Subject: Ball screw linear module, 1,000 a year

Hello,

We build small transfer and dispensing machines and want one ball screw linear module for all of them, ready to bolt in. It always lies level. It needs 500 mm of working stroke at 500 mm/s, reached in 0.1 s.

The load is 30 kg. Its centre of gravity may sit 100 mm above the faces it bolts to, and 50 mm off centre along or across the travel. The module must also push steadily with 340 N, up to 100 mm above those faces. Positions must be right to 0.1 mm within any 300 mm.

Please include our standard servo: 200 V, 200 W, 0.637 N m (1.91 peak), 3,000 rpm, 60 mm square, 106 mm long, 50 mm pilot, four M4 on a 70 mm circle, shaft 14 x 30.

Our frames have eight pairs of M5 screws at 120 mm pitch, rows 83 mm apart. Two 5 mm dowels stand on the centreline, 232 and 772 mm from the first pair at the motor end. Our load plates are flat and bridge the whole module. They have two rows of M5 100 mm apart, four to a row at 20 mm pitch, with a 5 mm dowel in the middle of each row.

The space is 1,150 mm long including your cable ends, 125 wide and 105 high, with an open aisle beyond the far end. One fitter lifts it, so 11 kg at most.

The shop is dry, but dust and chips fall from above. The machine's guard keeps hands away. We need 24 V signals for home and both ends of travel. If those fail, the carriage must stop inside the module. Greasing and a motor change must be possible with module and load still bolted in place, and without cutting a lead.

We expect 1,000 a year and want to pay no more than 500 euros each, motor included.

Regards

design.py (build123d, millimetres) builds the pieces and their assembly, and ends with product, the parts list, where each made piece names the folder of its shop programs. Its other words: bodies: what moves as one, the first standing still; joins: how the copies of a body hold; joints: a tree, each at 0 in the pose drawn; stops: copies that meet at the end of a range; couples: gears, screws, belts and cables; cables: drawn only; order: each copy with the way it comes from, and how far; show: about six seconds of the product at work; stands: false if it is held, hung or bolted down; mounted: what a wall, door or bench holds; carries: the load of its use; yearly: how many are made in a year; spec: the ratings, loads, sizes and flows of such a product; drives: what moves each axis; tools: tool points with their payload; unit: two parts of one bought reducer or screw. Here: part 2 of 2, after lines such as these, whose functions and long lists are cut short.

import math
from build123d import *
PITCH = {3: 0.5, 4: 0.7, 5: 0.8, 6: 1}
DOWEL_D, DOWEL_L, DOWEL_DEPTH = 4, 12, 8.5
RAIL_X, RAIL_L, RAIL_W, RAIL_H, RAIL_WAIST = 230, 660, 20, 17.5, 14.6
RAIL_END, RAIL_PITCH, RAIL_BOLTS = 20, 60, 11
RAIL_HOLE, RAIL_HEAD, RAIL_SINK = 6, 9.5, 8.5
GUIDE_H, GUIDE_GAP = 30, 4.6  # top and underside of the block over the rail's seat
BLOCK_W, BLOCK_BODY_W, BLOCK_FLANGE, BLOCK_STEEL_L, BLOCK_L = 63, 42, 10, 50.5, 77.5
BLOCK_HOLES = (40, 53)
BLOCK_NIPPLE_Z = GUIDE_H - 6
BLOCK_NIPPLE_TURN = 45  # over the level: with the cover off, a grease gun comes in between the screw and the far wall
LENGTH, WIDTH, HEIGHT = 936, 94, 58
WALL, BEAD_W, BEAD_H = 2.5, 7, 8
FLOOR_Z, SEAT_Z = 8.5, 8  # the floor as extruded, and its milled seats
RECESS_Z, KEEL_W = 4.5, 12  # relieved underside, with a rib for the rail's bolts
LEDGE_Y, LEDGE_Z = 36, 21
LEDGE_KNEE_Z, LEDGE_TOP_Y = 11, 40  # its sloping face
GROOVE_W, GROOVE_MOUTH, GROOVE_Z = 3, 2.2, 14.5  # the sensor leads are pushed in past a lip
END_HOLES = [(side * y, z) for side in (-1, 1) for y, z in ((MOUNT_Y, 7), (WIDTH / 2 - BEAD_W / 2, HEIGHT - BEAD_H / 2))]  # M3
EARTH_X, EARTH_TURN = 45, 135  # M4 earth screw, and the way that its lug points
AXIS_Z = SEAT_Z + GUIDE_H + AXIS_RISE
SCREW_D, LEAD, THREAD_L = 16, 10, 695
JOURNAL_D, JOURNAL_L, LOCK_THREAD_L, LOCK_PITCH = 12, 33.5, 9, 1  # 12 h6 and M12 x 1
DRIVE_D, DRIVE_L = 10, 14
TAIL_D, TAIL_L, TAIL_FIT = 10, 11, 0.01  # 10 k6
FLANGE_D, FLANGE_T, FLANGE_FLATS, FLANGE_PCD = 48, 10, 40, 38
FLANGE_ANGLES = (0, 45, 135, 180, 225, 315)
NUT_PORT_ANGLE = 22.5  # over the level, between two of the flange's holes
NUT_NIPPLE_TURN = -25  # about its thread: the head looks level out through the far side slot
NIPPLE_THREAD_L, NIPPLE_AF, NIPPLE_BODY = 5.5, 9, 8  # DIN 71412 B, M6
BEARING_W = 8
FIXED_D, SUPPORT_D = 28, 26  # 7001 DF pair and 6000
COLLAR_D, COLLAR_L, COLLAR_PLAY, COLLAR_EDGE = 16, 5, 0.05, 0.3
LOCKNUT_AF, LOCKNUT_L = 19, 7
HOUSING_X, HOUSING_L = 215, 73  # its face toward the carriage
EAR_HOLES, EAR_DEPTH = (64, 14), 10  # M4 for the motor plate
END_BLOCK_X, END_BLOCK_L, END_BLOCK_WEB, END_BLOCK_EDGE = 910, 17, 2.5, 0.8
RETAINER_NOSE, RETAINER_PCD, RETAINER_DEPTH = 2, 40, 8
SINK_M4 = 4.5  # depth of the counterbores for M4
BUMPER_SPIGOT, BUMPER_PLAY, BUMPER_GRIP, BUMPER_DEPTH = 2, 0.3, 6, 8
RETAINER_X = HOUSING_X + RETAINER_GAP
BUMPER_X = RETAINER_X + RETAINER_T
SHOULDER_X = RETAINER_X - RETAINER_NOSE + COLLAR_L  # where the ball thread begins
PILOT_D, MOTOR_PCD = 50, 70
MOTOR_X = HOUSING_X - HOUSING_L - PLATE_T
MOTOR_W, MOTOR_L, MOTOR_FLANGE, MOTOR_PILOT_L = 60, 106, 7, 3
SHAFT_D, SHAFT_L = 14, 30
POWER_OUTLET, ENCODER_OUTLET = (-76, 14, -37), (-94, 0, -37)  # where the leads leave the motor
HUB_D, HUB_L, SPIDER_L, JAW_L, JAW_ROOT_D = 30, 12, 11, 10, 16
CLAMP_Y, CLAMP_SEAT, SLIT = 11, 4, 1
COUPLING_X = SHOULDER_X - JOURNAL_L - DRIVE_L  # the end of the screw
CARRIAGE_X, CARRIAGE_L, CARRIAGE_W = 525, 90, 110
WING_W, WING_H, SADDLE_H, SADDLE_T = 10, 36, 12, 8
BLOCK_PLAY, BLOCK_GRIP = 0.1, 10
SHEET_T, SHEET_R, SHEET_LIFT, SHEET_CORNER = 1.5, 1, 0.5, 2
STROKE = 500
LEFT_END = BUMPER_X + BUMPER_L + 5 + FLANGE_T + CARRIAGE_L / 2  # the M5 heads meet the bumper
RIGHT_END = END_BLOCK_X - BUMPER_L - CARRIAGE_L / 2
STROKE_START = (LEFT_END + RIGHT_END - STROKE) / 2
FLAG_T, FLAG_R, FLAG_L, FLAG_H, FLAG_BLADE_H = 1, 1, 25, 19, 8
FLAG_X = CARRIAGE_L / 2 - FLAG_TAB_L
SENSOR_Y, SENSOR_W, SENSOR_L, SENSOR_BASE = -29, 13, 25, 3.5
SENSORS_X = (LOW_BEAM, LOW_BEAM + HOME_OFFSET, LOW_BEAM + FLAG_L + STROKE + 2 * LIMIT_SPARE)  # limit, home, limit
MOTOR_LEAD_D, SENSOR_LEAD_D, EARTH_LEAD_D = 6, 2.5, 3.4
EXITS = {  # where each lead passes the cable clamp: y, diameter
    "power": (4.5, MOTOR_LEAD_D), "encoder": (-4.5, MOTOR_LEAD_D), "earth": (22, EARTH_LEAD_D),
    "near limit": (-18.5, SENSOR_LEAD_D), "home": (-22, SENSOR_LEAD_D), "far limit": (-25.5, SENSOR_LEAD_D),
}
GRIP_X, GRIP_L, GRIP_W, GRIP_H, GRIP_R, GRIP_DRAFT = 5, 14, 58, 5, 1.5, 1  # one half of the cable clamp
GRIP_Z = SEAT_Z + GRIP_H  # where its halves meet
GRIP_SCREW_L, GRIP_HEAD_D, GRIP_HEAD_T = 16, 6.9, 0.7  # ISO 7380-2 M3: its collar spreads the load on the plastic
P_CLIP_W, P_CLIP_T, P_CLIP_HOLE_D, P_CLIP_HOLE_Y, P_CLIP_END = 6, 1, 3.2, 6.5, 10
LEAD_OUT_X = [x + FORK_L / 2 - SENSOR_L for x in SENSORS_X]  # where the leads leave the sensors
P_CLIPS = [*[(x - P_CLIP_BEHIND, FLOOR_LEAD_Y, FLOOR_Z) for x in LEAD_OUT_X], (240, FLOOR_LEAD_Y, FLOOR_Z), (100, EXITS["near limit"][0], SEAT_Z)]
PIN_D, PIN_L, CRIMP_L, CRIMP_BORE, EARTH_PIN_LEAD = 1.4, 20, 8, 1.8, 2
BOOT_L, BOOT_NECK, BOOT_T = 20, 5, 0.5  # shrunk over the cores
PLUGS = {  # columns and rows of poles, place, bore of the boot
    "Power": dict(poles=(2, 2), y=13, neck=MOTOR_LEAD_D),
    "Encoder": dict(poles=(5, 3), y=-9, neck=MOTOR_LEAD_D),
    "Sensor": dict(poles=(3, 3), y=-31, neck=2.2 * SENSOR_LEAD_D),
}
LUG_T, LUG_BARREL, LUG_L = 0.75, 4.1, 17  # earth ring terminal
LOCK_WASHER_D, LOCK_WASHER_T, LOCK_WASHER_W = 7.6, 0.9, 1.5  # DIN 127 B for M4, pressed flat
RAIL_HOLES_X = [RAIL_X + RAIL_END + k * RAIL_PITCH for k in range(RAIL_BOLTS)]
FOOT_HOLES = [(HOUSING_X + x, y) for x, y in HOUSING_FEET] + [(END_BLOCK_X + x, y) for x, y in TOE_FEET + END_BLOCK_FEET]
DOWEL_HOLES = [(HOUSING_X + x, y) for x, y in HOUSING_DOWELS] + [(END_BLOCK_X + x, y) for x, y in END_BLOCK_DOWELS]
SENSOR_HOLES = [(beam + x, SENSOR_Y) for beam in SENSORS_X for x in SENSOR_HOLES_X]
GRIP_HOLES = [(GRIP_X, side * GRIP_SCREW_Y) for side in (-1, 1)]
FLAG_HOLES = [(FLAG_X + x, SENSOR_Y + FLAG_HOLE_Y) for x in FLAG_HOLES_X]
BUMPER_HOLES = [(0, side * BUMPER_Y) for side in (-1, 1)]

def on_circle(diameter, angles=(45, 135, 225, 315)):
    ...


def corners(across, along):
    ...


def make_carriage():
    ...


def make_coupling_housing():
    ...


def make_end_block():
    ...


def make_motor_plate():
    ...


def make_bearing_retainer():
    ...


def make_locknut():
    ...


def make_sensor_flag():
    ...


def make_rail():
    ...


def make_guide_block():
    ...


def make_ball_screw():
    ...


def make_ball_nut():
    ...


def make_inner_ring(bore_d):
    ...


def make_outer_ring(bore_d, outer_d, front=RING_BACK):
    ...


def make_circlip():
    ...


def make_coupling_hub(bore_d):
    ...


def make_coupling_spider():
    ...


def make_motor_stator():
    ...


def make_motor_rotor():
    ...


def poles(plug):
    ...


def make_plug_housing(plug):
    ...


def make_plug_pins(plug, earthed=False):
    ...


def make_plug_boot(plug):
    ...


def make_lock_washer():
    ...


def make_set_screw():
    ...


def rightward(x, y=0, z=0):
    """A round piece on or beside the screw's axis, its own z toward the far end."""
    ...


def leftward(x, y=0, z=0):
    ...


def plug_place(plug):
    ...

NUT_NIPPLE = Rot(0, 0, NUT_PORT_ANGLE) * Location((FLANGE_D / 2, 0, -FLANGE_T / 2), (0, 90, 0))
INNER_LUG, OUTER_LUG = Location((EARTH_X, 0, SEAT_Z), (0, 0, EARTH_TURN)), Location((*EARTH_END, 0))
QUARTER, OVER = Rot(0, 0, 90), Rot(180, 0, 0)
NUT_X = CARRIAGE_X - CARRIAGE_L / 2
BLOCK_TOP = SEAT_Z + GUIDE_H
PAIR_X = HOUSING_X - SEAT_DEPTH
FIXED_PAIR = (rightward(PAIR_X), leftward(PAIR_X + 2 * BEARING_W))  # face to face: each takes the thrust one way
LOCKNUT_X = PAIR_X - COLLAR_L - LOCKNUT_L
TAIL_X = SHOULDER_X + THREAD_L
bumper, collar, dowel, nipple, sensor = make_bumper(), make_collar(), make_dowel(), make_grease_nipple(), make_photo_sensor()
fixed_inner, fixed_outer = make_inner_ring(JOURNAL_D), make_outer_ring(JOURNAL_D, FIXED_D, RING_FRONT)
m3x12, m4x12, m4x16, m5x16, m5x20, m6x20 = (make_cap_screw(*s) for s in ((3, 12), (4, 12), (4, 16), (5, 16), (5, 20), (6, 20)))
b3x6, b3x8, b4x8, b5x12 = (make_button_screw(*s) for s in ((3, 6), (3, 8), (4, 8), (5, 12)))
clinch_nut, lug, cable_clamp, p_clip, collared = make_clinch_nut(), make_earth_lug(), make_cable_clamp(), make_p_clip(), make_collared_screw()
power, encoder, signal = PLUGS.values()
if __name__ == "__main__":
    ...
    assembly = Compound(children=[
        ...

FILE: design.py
        *[leftward(-SHEET_T, y, z - AXIS_Z) * b3x8 for y, z in END_HOLES],  # End plate screw
        *[rightward(LENGTH + SHEET_T, y, z - AXIS_Z) * b3x8 for y, z in END_HOLES],  # End plate screw
        Location((RAIL_X, 0, SEAT_Z)) * make_rail(),  # Rail-1
        *[Pos(x, 0, SEAT_Z + RAIL_H - RAIL_SINK) * m5x16 for x in RAIL_HOLES_X],  # Rail screw
        Location((CARRIAGE_X, 0, SEAT_Z)) * make_guide_block(),  # Guide block-1
        rightward(CARRIAGE_X + BLOCK_L / 2, 0, SEAT_Z + BLOCK_NIPPLE_Z - AXIS_Z) * Rot(0, 0, BLOCK_NIPPLE_TURN) * nipple,  # Grease nipple-1
        Location((CARRIAGE_X, 0, AXIS_Z)) * make_carriage(),  # Carriage-1
        *[Pos(CARRIAGE_X + x, y, BLOCK_TOP + BLOCK_GRIP) * m6x20 for x, y in corners(*BLOCK_HOLES)],  # Carriage screw
        rightward(NUT_X) * make_ball_nut(),  # Ball nut-1
        rightward(NUT_X) * NUT_NIPPLE * Rot(0, 0, NUT_NIPPLE_TURN) * nipple,  # Grease nipple-2
        *[leftward(NUT_X - FLANGE_T, y, z) * m5x20 for y, z in on_circle(FLANGE_PCD, FLANGE_ANGLES)],  # Flange screw
        Pos(CARRIAGE_X + FLAG_X, SENSOR_Y, BLOCK_TOP) * OVER * make_sensor_flag(),  # Sensor flag-1
        *[Pos(CARRIAGE_X + x, y, BLOCK_TOP - FLAG_T) * OVER * b3x6 for x, y in FLAG_HOLES],  # Flag screw
        rightward(SHOULDER_X) * make_ball_screw(),  # Ball screw-1
        Location((HOUSING_X, 0, AXIS_Z)) * make_coupling_housing(),  # Coupling housing-1
        *[place * fixed_outer for place in FIXED_PAIR],  # Fixed bearing outer ring
        *[place * fixed_inner for place in FIXED_PAIR],  # Fixed bearing inner ring
        *[rightward(x - COLLAR_L) * collar for x in (SHOULDER_X, PAIR_X)],  # Collar
        rightward(LOCKNUT_X) * make_locknut(),  # Locknut-1
        Location((LOCKNUT_X + LOCKNUT_L / 2, 0, AXIS_Z + JOURNAL_D / 2)) * make_set_screw(),  # Set screw-1
        rightward(RETAINER_X) * QUARTER * make_bearing_retainer(),  # Bearing retainer-1
        *[rightward(BUMPER_X - SINK_M4, y, z) * m4x12 for y, z in on_circle(RETAINER_PCD)],  # Retainer screw
        rightward(BUMPER_X) * QUARTER * bumper,  # Bumper-1
        leftward(END_BLOCK_X) * QUARTER * bumper,  # Bumper-2
        *[rightward(BUMPER_X + BUMPER_GRIP, y) * m3x12 for _, y in BUMPER_HOLES],  # Bumper screw
        *[leftward(END_BLOCK_X - BUMPER_GRIP, y) * m3x12 for _, y in BUMPER_HOLES],  # Bumper screw
        Location((END_BLOCK_X, 0, AXIS_Z)) * make_end_block(),  # End block-1
        rightward(TAIL_X) * make_outer_ring(TAIL_D, SUPPORT_D),  # Support bearing outer ring-1
        rightward(TAIL_X) * make_inner_ring(TAIL_D),  # Support bearing inner ring-1
        rightward(TAIL_X + BEARING_W) * make_circlip(),  # Circlip-1
        *[Pos(x, y, SEAT_Z + DOWEL_DEPTH - DOWEL_L) * dowel for x, y in DOWEL_HOLES],  # Dowel
        *[Pos(x, y, RECESS_Z) * OVER * b5x12 for x, y in FOOT_HOLES],  # Foot screw
        Location((COUPLING_X, 0, AXIS_Z), (0, 0, 180)) * make_coupling_hub(DRIVE_D),  # Coupling screw hub-1
        Location((COUPLING_X - SPIDER_L, 0, AXIS_Z)) * make_coupling_spider(),  # Coupling spider-1
        Location((COUPLING_X - SPIDER_L, 0, AXIS_Z)) * make_coupling_hub(SHAFT_D),  # Coupling motor hub-1
        Location((COUPLING_X + HUB_L / 2, -CLAMP_Y, AXIS_Z + CLAMP_SEAT)) * m3x12,  # Clamp screw-1
        Location((COUPLING_X - SPIDER_L - HUB_L / 2, CLAMP_Y, AXIS_Z + CLAMP_SEAT)) * m3x12,  # Clamp screw-2
        leftward(MOTOR_X) * make_motor_plate(),  # Motor plate-1
        *[leftward(MOTOR_X + SINK_M4, y, z) * m4x16 for y, z in corners(*EAR_HOLES)],  # Motor plate screw
        Location((MOTOR_X, 0, AXIS_Z)) * make_motor_stator(),  # Motor stator-1
        Location((MOTOR_X, 0, AXIS_Z)) * make_motor_rotor(),  # Motor rotor-1
        *[leftward(MOTOR_X - MOTOR_FLANGE, y, z) * m4x16 for y, z in on_circle(MOTOR_PCD)],  # Motor screw
        *[Pos(x, SENSOR_Y, FLOOR_Z) * sensor for x in SENSORS_X],  # Photo sensor
        *[Pos(x, y, FLOOR_Z + SENSOR_BASE) * b3x8 for x, y in SENSOR_HOLES],  # Sensor screw
        *[Pos(*spot) * p_clip for spot in P_CLIPS],  # Lead clip
        *[Pos(x, y + P_CLIP_HOLE_Y, z + 2 * P_CLIP_T) * b3x6 for x, y, z in P_CLIPS],  # Lead clip screw
        INNER_LUG * lug,  # Earth lug-1
        Location((EARTH_X, 0, SEAT_Z + LUG_T)) * make_lock_washer(),  # Lock washer-1
        Location((EARTH_X, 0, SEAT_Z + LUG_T + LOCK_WASHER_T)) * b4x8,  # Earth screw-1
        OUTER_LUG * lug,  # Earth lug-2
        *[Location((GRIP_X, 0, GRIP_Z), (0, turn, 0)) * cable_clamp for turn in (0, 180)],  # Cable clamp
        *[Pos(x, y, GRIP_Z + GRIP_H) * collared for x, y in GRIP_HOLES],  # Cable clamp screw
        plug_place(power) * make_plug_housing(power),  # Power plug housing-1
        plug_place(power) * make_plug_pins(power, earthed=True),  # Power plug pins-1
        plug_place(power) * make_plug_boot(power),  # Power plug boot-1
        plug_place(encoder) * make_plug_housing(encoder),  # Encoder plug housing-1
        plug_place(encoder) * make_plug_pins(encoder),  # Encoder plug pins-1
        plug_place(encoder) * make_plug_boot(encoder),  # Encoder plug boot-1
        plug_place(signal) * make_plug_housing(signal),  # Sensor plug housing-1
        plug_place(signal) * make_plug_pins(signal),  # Sensor plug pins-1
        plug_place(signal) * make_plug_boot(signal),  # Sensor plug boot-1
    ])


# ================================================================ product
def copies(name, last, first=1):
    return [f"{name}-{k}" for k in range(first, last + 1)]


def thread(d, pitch, start, end, male=False):
    return {"male": male, "d": d, "pitch": pitch, "from": list(start), "to": list(end)}


def made(folder, material, finish):
    return {"folder": folder, "material": material, "finish": finish}


def bought(name, material, finish, grams, *threads):
    return {"bought": name, "material": material, "finish": finish, "grams": grams, **({"threads": list(threads)} if threads else {})}


def put(names, way, travel):
    return {"put": [names] if isinstance(names, str) else names, "from": way, "travel": travel}


def plug_pieces(name, housing, pins, boot):
    unit = f"keyed latching cable plug Mini-Universal Mate-N-Lok, {len(poles(PLUGS[name]))} crimp pins, 600 V, 9 A, with shrink boot"
    return {
        f"{name} plug housing": bought(unit, "PA66 V0", "white plastic", housing),
        f"{name} plug pins": bought(unit, "brass, tinned", "tin", pins),
        f"{name} plug boot": bought(unit, "polyolefin", "black plastic", boot),
    }


def plug_parts(name):
    return [f"{name} plug {part}-1" for part in ("housing", "pins", "boot")]


def lead(d, finish, *points):
    """A fixed lead; where no direction is given it runs toward the motor end."""
    return {"d": d, "finish": finish, "through": [["frame", *(p if isinstance(p, tuple) else (p, LEFT))] for p in points]}


def dogleg(start, end):
    """Two equal arcs that take a lead sideways on its way toward the motor end."""
    chord = (Vector(*end) - Vector(*start)).normalized()
    return [start, ([(a + b) / 2 for a, b in zip(start, end)], list(chord * (-2 * chord.X) - Vector(LEFT))), end]


def clamp_ends(name):
    """Where a lead enters the cable clamp, and where it leaves."""
    return [[GRIP_X + side * GRIP_L / 2, EXITS[name][0], GRIP_Z] for side in (1, -1)]


def in_plug(name, along, u=0, v=0):
    return list((plug_place(PLUGS[name]) * Pos(u, v, along)).position)


def to_plug(way_out, name, u=0, v=0):
    """From the clamp into the neck of a plug's boot, where the sheath ends."""
    return [*dogleg(clamp_ends(way_out)[1], in_plug(name, -BOOT_L - BOOT_NECK, u, v)), in_plug(name, -BOOT_L, u, v)]


def cores(name, d, colours, first=0, u=0, v=0, spread=0.15):
    """The cores that fan out inside a boot, one to each pin."""
    spots = poles(PLUGS[name])[first:first + len(colours)]
    row = sum(b for _, b in spots) / len(spots)
    return [lead(d, f"{colour} plastic", in_plug(name, -BOOT_L, u + spread * a, v + spread * (b - row)), in_plug(name, 0, a, b), in_plug(name, CRIMP_L / 2, a, b))
            for (a, b), colour in zip(spots, colours)]


def motor_lead(name, finish, outlet):
    start = [MOTOR_X + outlet[0], outlet[1], AXIS_Z + outlet[2]]
    return lead(MOTOR_LEAD_D, finish, *dogleg(start, clamp_ends(name.lower())[0]), *to_plug(name.lower(), name))


def through_clip(k):
    x, y, z = P_CLIPS[k]
    return [[x + side * P_CLIP_W / 2, y, z + P_CLIP_T + SENSOR_LEAD_D / 2] for side in (1, -1)]


def along_floor():
    """The near limit's lead: through two more clips, and between the housing and the ledge."""
    past_housing = [HOUSING_X - HOUSING_L, *through_clip(3)[1][1:]]
    return [*through_clip(3), *dogleg(past_housing, through_clip(4)[0]), through_clip(4)[1]]


def along_groove(k, z, out_x):
    """From a sensor's clip up the ledge, into the channel's groove at the height z, and out again in the motor bay at out_x."""
    x, y, over = through_clip(k)[1][0], SENSOR_LEAD_D / 2 + WALL - WIDTH / 2, LEDGE_Z + SENSOR_LEAD_D / 2 + 0.5
    return [([x - 13, -LEDGE_Y - 1, LEDGE_Z - 3], [-0.7, -0.35, 0.6]), ([x - 24, -LEDGE_TOP_Y - 0.5, over], [-1, -0.25, 0.1]), [x - 40, y, over], [x - 70, y, z],
            [out_x + 40, y, z], [out_x + 15, y, over], ([out_x, -LEDGE_TOP_Y + 1, over], [-0.9, 0.45, -0.1])]


def sensor_lead(k, name, way):
    start = [LEAD_OUT_X[k], SENSOR_Y, FLOOR_Z + SENSOR_BASE / 2]
    return lead(SENSOR_LEAD_D, "black rubber", *dogleg(start, through_clip(k)[0]), through_clip(k)[1], *way, clamp_ends(name)[0], *to_plug(name, "Sensor", *TREFOIL[k]))


def barrel(lug):
    return list((lug * Pos(LUG_L, 0, LUG_BARREL / 2)).position)


UP, DOWN, RIGHT, LEFT = [0, 0, 1], [0, 0, -1], [1, 0, 0], [-1, 0, 0]
TREFOIL = on_circle(1.2 * SENSOR_LEAD_D, (210, 90, 330))  # the three sensor leads in their boot
ENCODER_CORES = ("red", "black", "blue", "blue", "green", "green", "yellow", "yellow", "brown", "brown", "grey", "grey", "white", "white", "clear")
ANODISED, BLACK_STEEL = "anodised aluminium", "blackened steel"
BALL_SCREW = f"ball screw and nut {SCREW_D} x {LEAD}, thread {THREAD_L} long, 10.8 kN"
GUIDE = f"profile rail and carriage 20, flanged, accuracy class H, {RAIL_L} long, 17.8 kN"
MOTOR = "AC servo motor, 60 mm frame, 200 V 200 W, 0.637 N m, 3000 rpm, with 2500-line encoder and U, V, W tracks, on two plugged leads"
COUPLING = "clamping jaw coupling 30 x 35, bores 10 and 14, 7.4 N m"
# The pair's faces are ground so that it has its preload when locknut and retainer clamp the rings solid.
FIXED_BEARING = "angular contact ball bearing 7001 DF P5, 12 x 28 x 8, sealed, of a pair matched face to face, light preload"
CLAMP_THREAD = thread(3, PITCH[3], (-HUB_L / 2, CLAMP_Y, -SLIT / 2), (-HUB_L / 2, CLAMP_Y, -9))
TRAVEL = [LEFT_END - CARRIAGE_X, RIGHT_END - CARRIAGE_X]
START = STROKE_START - CARRIAGE_X

product = {
    "name": "Ball screw linear module",
    "yearly": 1000,
    "pieces": {
        "Channel": made("channel", "aluminium 6063-T6", ANODISED),
        "Cover": made("cover", "aluminium 6063-T6", ANODISED),
        "Carriage": made("carriage", "aluminium 6063-T6", ANODISED),
        "Coupling housing": made("coupling_housing", "aluminium 6063-T6", ANODISED),
        "End block": made("end_block", "aluminium 6061-T6", ANODISED),
        "Motor plate": made("motor_plate", "aluminium 6061-T6", ANODISED),
        "Bearing retainer": made("bearing_retainer", "aluminium 6061-T6", ANODISED),
        "Bumper": made("bumper", "TPU", "#c9a35e plastic"),
        "Collar": made("collar", "steel C45", BLACK_STEEL),
        "Locknut": made("locknut", "steel C45", BLACK_STEEL),
        "Motor end plate": made("motor_end_plate", "steel DC01", "black paint"),
        "Far end plate": made("far_end_plate", "steel DC01", "black paint"),
        "Sensor flag": made("sensor_flag", "steel DC01", "zinc steel"),
        "Cable clamp": made("cable_clamp", "PA6-GF30", "black plastic"),
        "Rail": bought(GUIDE, "bearing steel", "dark steel", round(2.21 * RAIL_L)),
        "Guide block": bought(GUIDE, "bearing steel", "ground steel", 400,
                              *[thread(6, 1, (x, y, GUIDE_H), (x, y, GUIDE_H - BLOCK_FLANGE)) for x, y in corners(*BLOCK_HOLES)],
                              thread(6, 1, (BLOCK_L / 2, 0, BLOCK_NIPPLE_Z), (BLOCK_L / 2 - 8, 0, BLOCK_NIPPLE_Z))),
        "Ball screw": bought(BALL_SCREW, "bearing steel", "bright steel", 1053,
                             thread(JOURNAL_D, LOCK_PITCH, (0, 0, -JOURNAL_L), (0, 0, LOCK_THREAD_L - JOURNAL_L), True)),
        "Ball nut": bought(BALL_SCREW, "bearing steel", "grey steel", 241, thread(6, 1, NUT_NIPPLE.position, (NUT_NIPPLE * Pos(0, 0, -8)).position)),
        "Fixed bearing outer ring": bought(FIXED_BEARING, "bearing steel", "bright steel", 15),
        "Fixed bearing inner ring": bought(FIXED_BEARING, "bearing steel", "bright steel", 7),
        "Support bearing outer ring": {"bought": "BEARING 6000"},
        "Support bearing inner ring": {"bought": "BEARING 6000"},
        "Circlip": bought("shaft circlip DIN 471 10 x 1, groove 9.6 x 1.1", "spring steel", "blackened spring steel", 0.4),
        "Coupling screw hub": bought(COUPLING, "aluminium", "aluminium", 22, CLAMP_THREAD),
        "Coupling motor hub": bought(COUPLING, "aluminium", "aluminium", 20, CLAMP_THREAD),
        "Coupling spider": bought(COUPLING, "polyurethane", "red plastic", 4),
        "Motor stator": bought(MOTOR, "aluminium, steel and copper", "black paint", 830),
        "Motor rotor": bought(MOTOR, "steel", "bright steel", 280),
        "Photo sensor": bought("slotted photo sensor, 6 mm gap, 24 V 15 mA, NPN, with lead", "PBT", "black plastic", 3),
        **plug_pieces("Power", 1.4, 0.8, 0.4),
        **plug_pieces("Encoder", 4, 3, 0.6),
        **plug_pieces("Sensor", 2.6, 1.8, 0.5),
        "Lead clip": bought("nylon P-clip 2.5 mm, 6 wide, M3, black", "PA6", "black plastic", 0.2),
        "Earth lug": bought("crimp ring terminal M4, bare, 1.5-2.5 mm2", "copper, tinned", "tin", 0.9),
        "Lock washer": bought("spring lock washer M4, DIN 127 B, 4.1 x 7.6 x 0.9", "zinc steel", "zinc steel", 0.19),
        "Grease nipple": bought("grease nipple M6, DIN 71412 B, 45 degrees", "zinc steel", "zinc steel", 6.1, thread(6, 1, (0, 0, -NIPPLE_THREAD_L), (0, 0, 0), True)),
        "Set screw": bought("set screw with brass tip M3 x 4, socket 1.5", "steel, 45H", "black steel", 0.14, thread(3, PITCH[3], (0, 0, 0.7), (0, 0, 4), True)),
        "Dowel": {"bought": "ISO2338 4x12"},
        "Clinch nut": {"bought": "CLINCH M3"},
        "Cable clamp screw": bought(f"button head screw with collar ISO 7380-2 M3 x {GRIP_SCREW_L}, socket 2", "steel, 10.9", BLACK_STEEL, 1.2,
                                    thread(3, PITCH[3], (0, 0, -GRIP_SCREW_L), (0, 0, 0), True)),
        "Lead clip screw": {"bought": "ISO7380 M3x6", "finish": BLACK_STEEL},
        "Cover screw": {"bought": "ISO7380 M3x6", "finish": BLACK_STEEL},
        "End plate screw": {"bought": "ISO7380 M3x8", "finish": BLACK_STEEL},
        "Sensor screw": {"bought": "ISO7380 M3x8", "finish": BLACK_STEEL},
        "Flag screw": {"bought": "ISO7380 M3x6", "finish": BLACK_STEEL},
        "Earth screw": {"bought": "ISO7380 M4x8", "finish": "zinc steel"},
        "Foot screw": {"bought": "ISO7380 M5x12", "finish": BLACK_STEEL},
        "Rail screw": {"bought": "ISO4762 M5x16", "finish": BLACK_STEEL},
        "Carriage screw": {"bought": "ISO4762 M6x20", "finish": BLACK_STEEL},
        "Flange screw": {"bought": "ISO4762 M5x20", "finish": "zinc steel"},
        "Retainer screw": {"bought": "ISO4762 M4x12", "finish": BLACK_STEEL},
        "Motor plate screw": {"bought": "ISO4762 M4x16", "finish": BLACK_STEEL},
        "Motor screw": {"bought": "ISO4762 M4x16", "finish": BLACK_STEEL},
        "Bumper screw": {"bought": "ISO4762 M3x12", "finish": "zinc steel"},  # snug on the polyurethane and set with threadlocker
        "Clamp screw": {"bought": "ISO4762 M3x12", "finish": BLACK_STEEL},
    },
    "bodies": {
        "frame": ["Channel-1"],
        "carriage": ["Carriage-1", "Guide block-1", "Ball nut-1", "Sensor flag-1", *copies("Grease nipple", 2),
                     *copies("Carriage screw", 4), *copies("Flange screw", 6), *copies("Flag screw", 2)],
        "spindle": ["Ball screw-1", *copies("Fixed bearing inner ring", 2), *copies("Collar", 2), "Locknut-1", "Set screw-1",
                    "Support bearing inner ring-1", "Circlip-1", "Coupling screw hub-1", "Coupling spider-1", "Coupling motor hub-1",
                    *copies("Clamp screw", 2), "Motor rotor-1"],
    },
    "joins": [
        *[[name, "Coupling housing-1", "press"] for name in copies("Dowel", 2)],
        *[[name, "End block-1", "press"] for name in copies("Dowel", 4, 3)],
        ["Support bearing inner ring-1", "Ball screw-1", "press"],
        ["Circlip-1", "Ball screw-1", "snap"],
        ["Coupling screw hub-1", "Ball screw-1", "clamp"],
        ["Coupling motor hub-1", "Motor rotor-1", "clamp"],
        *[[name, "Motor end plate-1", "press"] for name in copies("Clinch nut", 2)],
        *[[name, "Far end plate-1", "press"] for name in copies("Clinch nut", 4, 3)],
    ],
    "joints": [
        {"name": "travel", "type": "slide", "on": "frame", "moves": "carriage", "at": [CARRIAGE_X, 0, BLOCK_TOP], "axis": RIGHT, "range": TRAVEL},
        {"name": "screw", "type": "hinge", "on": "frame", "moves": "spindle", "at": [PAIR_X + BEARING_W, 0, AXIS_Z], "axis": RIGHT},
    ],
    "stops": [
        {"joint": "travel", "at": TRAVEL[0], "between": ["Flange screw-2", "Bumper-1"]},
        {"joint": "travel", "at": TRAVEL[1], "between": ["Carriage-1", "Bumper-2"]},
    ],
    "couples": [{"follows": "screw", "drive": "travel", "ratio": -360 / LEAD, "between": ["Ball screw-1", "Ball nut-1"], "unit": True}],
    # 0.637 N m rated and 1.912 N m peak through a 10 mm lead at 87 % overall; 3000 rpm. With no brake, it is for level use.
    "drives": [{"joint": "travel", "by": ["Motor stator-1", "Motor rotor-1"], "rated": 347, "peak": 1040, "speed": 500, "brake": False}],
    "tools": [{"on": "Carriage-1", "at": [CARRIAGE_X, 0, AXIS_Z + WING_H], "payload_kg": 30}],
    "carries": [{"on": ["Carriage-1"], "newtons": 300}],
    "stands": False,
    "mounted": ["Channel-1"],  # bolted to the machine's frame, whose guard keeps hands from the open side slots
    # Supply rails, all from the servo drive's cabinet, whose cables meet the three plugs outside the module. No lead is cut or joined inside it.
    #   200 V three-phase, 1.6 A rated, 4.7 A peak: drive output, power plug (earth, U, V, W; 9 A), the motor's own sheathed 4 x 0.75 mm2 lead.
    #   Earth: the motor by its lead; the channel by a 2.5 mm2 wire from its own screw, on masked metal, to the machine's earth bar.
    #   The end plates and the cover are bonded to the channel by their screws, whose seats and threads are masked.
    #   5 V, 0.2 A: drive's encoder port, encoder plug (5 V, 0 V; A, B, Z, U, V, W as pairs; shield), the motor's own shielded lead, encoder.
    #   24 V, 0.05 A: drive's input port, sensor plug (a row of 24 V, 0 V and signal for each sensor).
    #   The limits open when the flag enters and block that direction. The cabinet's stop button cuts the drive's torque.
    #   The cabinet has the 6 A breaker, and the drive guards the motor against overload. There is no fan, and no lead moves.
    "cables": [
        motor_lead("Power", "black rubber", POWER_OUTLET),
        *cores("Power", CRIMP_BORE, ("green", "red", "white", "black"), spread=0.45),
        motor_lead("Encoder", "grey rubber", ENCODER_OUTLET),
        *cores("Encoder", 0.9, ENCODER_CORES, spread=0.24),
        sensor_lead(0, "near limit", along_floor()),
        sensor_lead(1, "home", along_groove(1, GROOVE_Z + 1.5 * SENSOR_LEAD_D + 0.2, 85)),
        sensor_lead(2, "far limit", along_groove(2, GROOVE_Z + 0.5 * SENSOR_LEAD_D + 0.1, 55)),
        *[core for spot, first in zip(TREFOIL, (0, 6, 3)) for core in cores("Sensor", 0.8, ("brown", "blue", "black"), first, *spot, spread=0.2)],
        lead(EARTH_LEAD_D, "green plastic", (barrel(INNER_LUG), [*on_circle(2, [EARTH_TURN])[0], 0]), clamp_ends("earth")[0], *dogleg(clamp_ends("earth")[1], barrel(OUTER_LUG))),
    ],
    "order": [
        {"put": ["Channel-1"]},
        put("Rail-1", UP, 60),
        put(copies("Rail screw", RAIL_BOLTS), UP, 30),
        {"group": "guide block", "steps": [{"put": ["Guide block-1"]}, put("Grease nipple-1", RIGHT, 15)]},
        put("@guide block", RIGHT, 460),
        put(copies("Photo sensor", 3), UP, 60),
        put(copies("Sensor screw", 6), UP, 20),
        put(copies("Lead clip", len(P_CLIPS)), UP, 60),
        put(copies("Lead clip screw", len(P_CLIPS)), UP, 20),
        put(plug_parts("Sensor"), UP, 20),
        put("Cable clamp-1", UP, 60),
        put(copies("Earth lug", 2), UP, 60),
        put("Lock washer-1", UP, 60),
        put("Earth screw-1", UP, 20),
        {"group": "fixed end", "steps": [
            {"put": ["Coupling housing-1"]},
            put(copies("Dowel", 2), DOWN, 15),
            put(["Fixed bearing outer ring-1", "Fixed bearing inner ring-1"], RIGHT, 25),
            put(["Fixed bearing outer ring-2", "Fixed bearing inner ring-2"], RIGHT, 25),
            put("Bearing retainer-1", RIGHT, 15),
            put(copies("Retainer screw", 4), RIGHT, 20),
            put("Bumper-1", RIGHT, 15),
            put(copies("Bumper screw", 2), RIGHT, 25),
        ]},
        {"group": "far end", "steps": [
            {"put": ["End block-1"]},
            put(copies("Dowel", 4, 3), DOWN, 15),
            put("Bumper-2", LEFT, 15),
            put(copies("Bumper screw", 4, 3), LEFT, 25),
        ]},
        {"group": "drive train", "steps": [
            {"put": ["Ball screw-1", "Ball nut-1"]},
            put("Grease nipple-2", list(Vector(0, *on_circle(2, [NUT_PORT_ANGLE])[0])), 15),
            put("Carriage-1", RIGHT, 450),
            put(copies("Flange screw", 6), LEFT, 30),  # tightened for good: the seat centres the nut
            put("Sensor flag-1", DOWN, 20),
            put(copies("Flag screw", 2), DOWN, 25),
            put("Collar-1", LEFT, 55),
            put("@fixed end", LEFT, 80),
            put("Collar-2", LEFT, 65),
            put("Locknut-1", LEFT, 60),
            put("Set screw-1", UP, 30),
            put("@far end", RIGHT, 35),
            put(["Support bearing outer ring-1", "Support bearing inner ring-1"], RIGHT, 20),
            put("Circlip-1", RIGHT, 15),
        ]},
        put("@drive train", UP, 70),
        put(copies("Foot screw", len(FOOT_HOLES)), DOWN, 20),
        put(copies("Carriage screw", 4), UP, 50),  # the play between its lips lets the carriage centre on the screw
        {"group": "coupling", "steps": [
            {"put": ["Coupling screw hub-1"]},
            put("Coupling spider-1", LEFT, 15),
            put("Coupling motor hub-1", LEFT, 15),
        ]},
        put("@coupling", LEFT, 60),
        put("Clamp screw-1", UP, 40),
        put("Motor plate-1", LEFT, 20),
        put(copies("Motor plate screw", 4), LEFT, 25),
        put(["Motor stator-1", "Motor rotor-1"], LEFT, 170),
        put(copies("Motor screw", 4), LEFT, 110),
        put("Clamp screw-2", UP, 40),
        *[put(plug_parts(name), UP, 20) for name in ("Power", "Encoder")],  # they come on the motor's leads, which drop into the open clamp
        put("Cable clamp-2", UP, 60),
        put(copies("Cable clamp screw", 2), UP, 25),
        {"group": "near plate", "steps": [{"put": ["Motor end plate-1"]}, put(copies("Clinch nut", 2), DOWN, 5)]},
        put("@near plate", LEFT, 15),
        put(copies("End plate screw", 4), LEFT, 15),
        {"group": "far plate", "steps": [{"put": ["Far end plate-1"]}, put(copies("Clinch nut", 4, 3), DOWN, 5)]},
        put("@far plate", RIGHT, 20),
        put(copies("End plate screw", 8, 5), RIGHT, 15),
        put("Cover-1", UP, 25),
        put(copies("Cover screw", 4), UP, 15),
    ],
    "show": [
        {"move": {"travel": START}, "seconds": 1},
        {"move": {"travel": START + STROKE}, "seconds": 2},
        {"move": {"travel": START + 0.75 * STROKE}, "seconds": 1},
        {"move": {"travel": START + 0.5 * STROKE}, "seconds": 1},
        {"move": {"travel": 0}, "seconds": 1},
    ],
    "spec": {
        "grams": 8110,  # an estimate: about 7 kg for the module and 1.11 kg for the motor
        "size": [None, CARRIAGE_W, AXIS_Z + WING_H],
        "volts": 200,
        "watts": 200,
        "work": [{"drive": "travel", "by": "motor", "out": "travel", "travel": STROKE, "newtons": 340, "rated": 347}],
        "loads": [{"on": "Carriage-1", "newtons": 300, "way": DOWN, "at": [CARRIAGE_X, 0, AXIS_Z + WING_H]},
                  {"on": "End block-1", "newtons": 1040, "way": RIGHT, "at": [END_BLOCK_X, 0, AXIS_Z]},
                  {"on": "Coupling housing-1", "newtons": 1040, "way": LEFT, "at": [HOUSING_X, 0, AXIS_Z]}],
        "mates": [["Carriage-1", "M5"], ["Channel-1", "M5"]],
    },
}
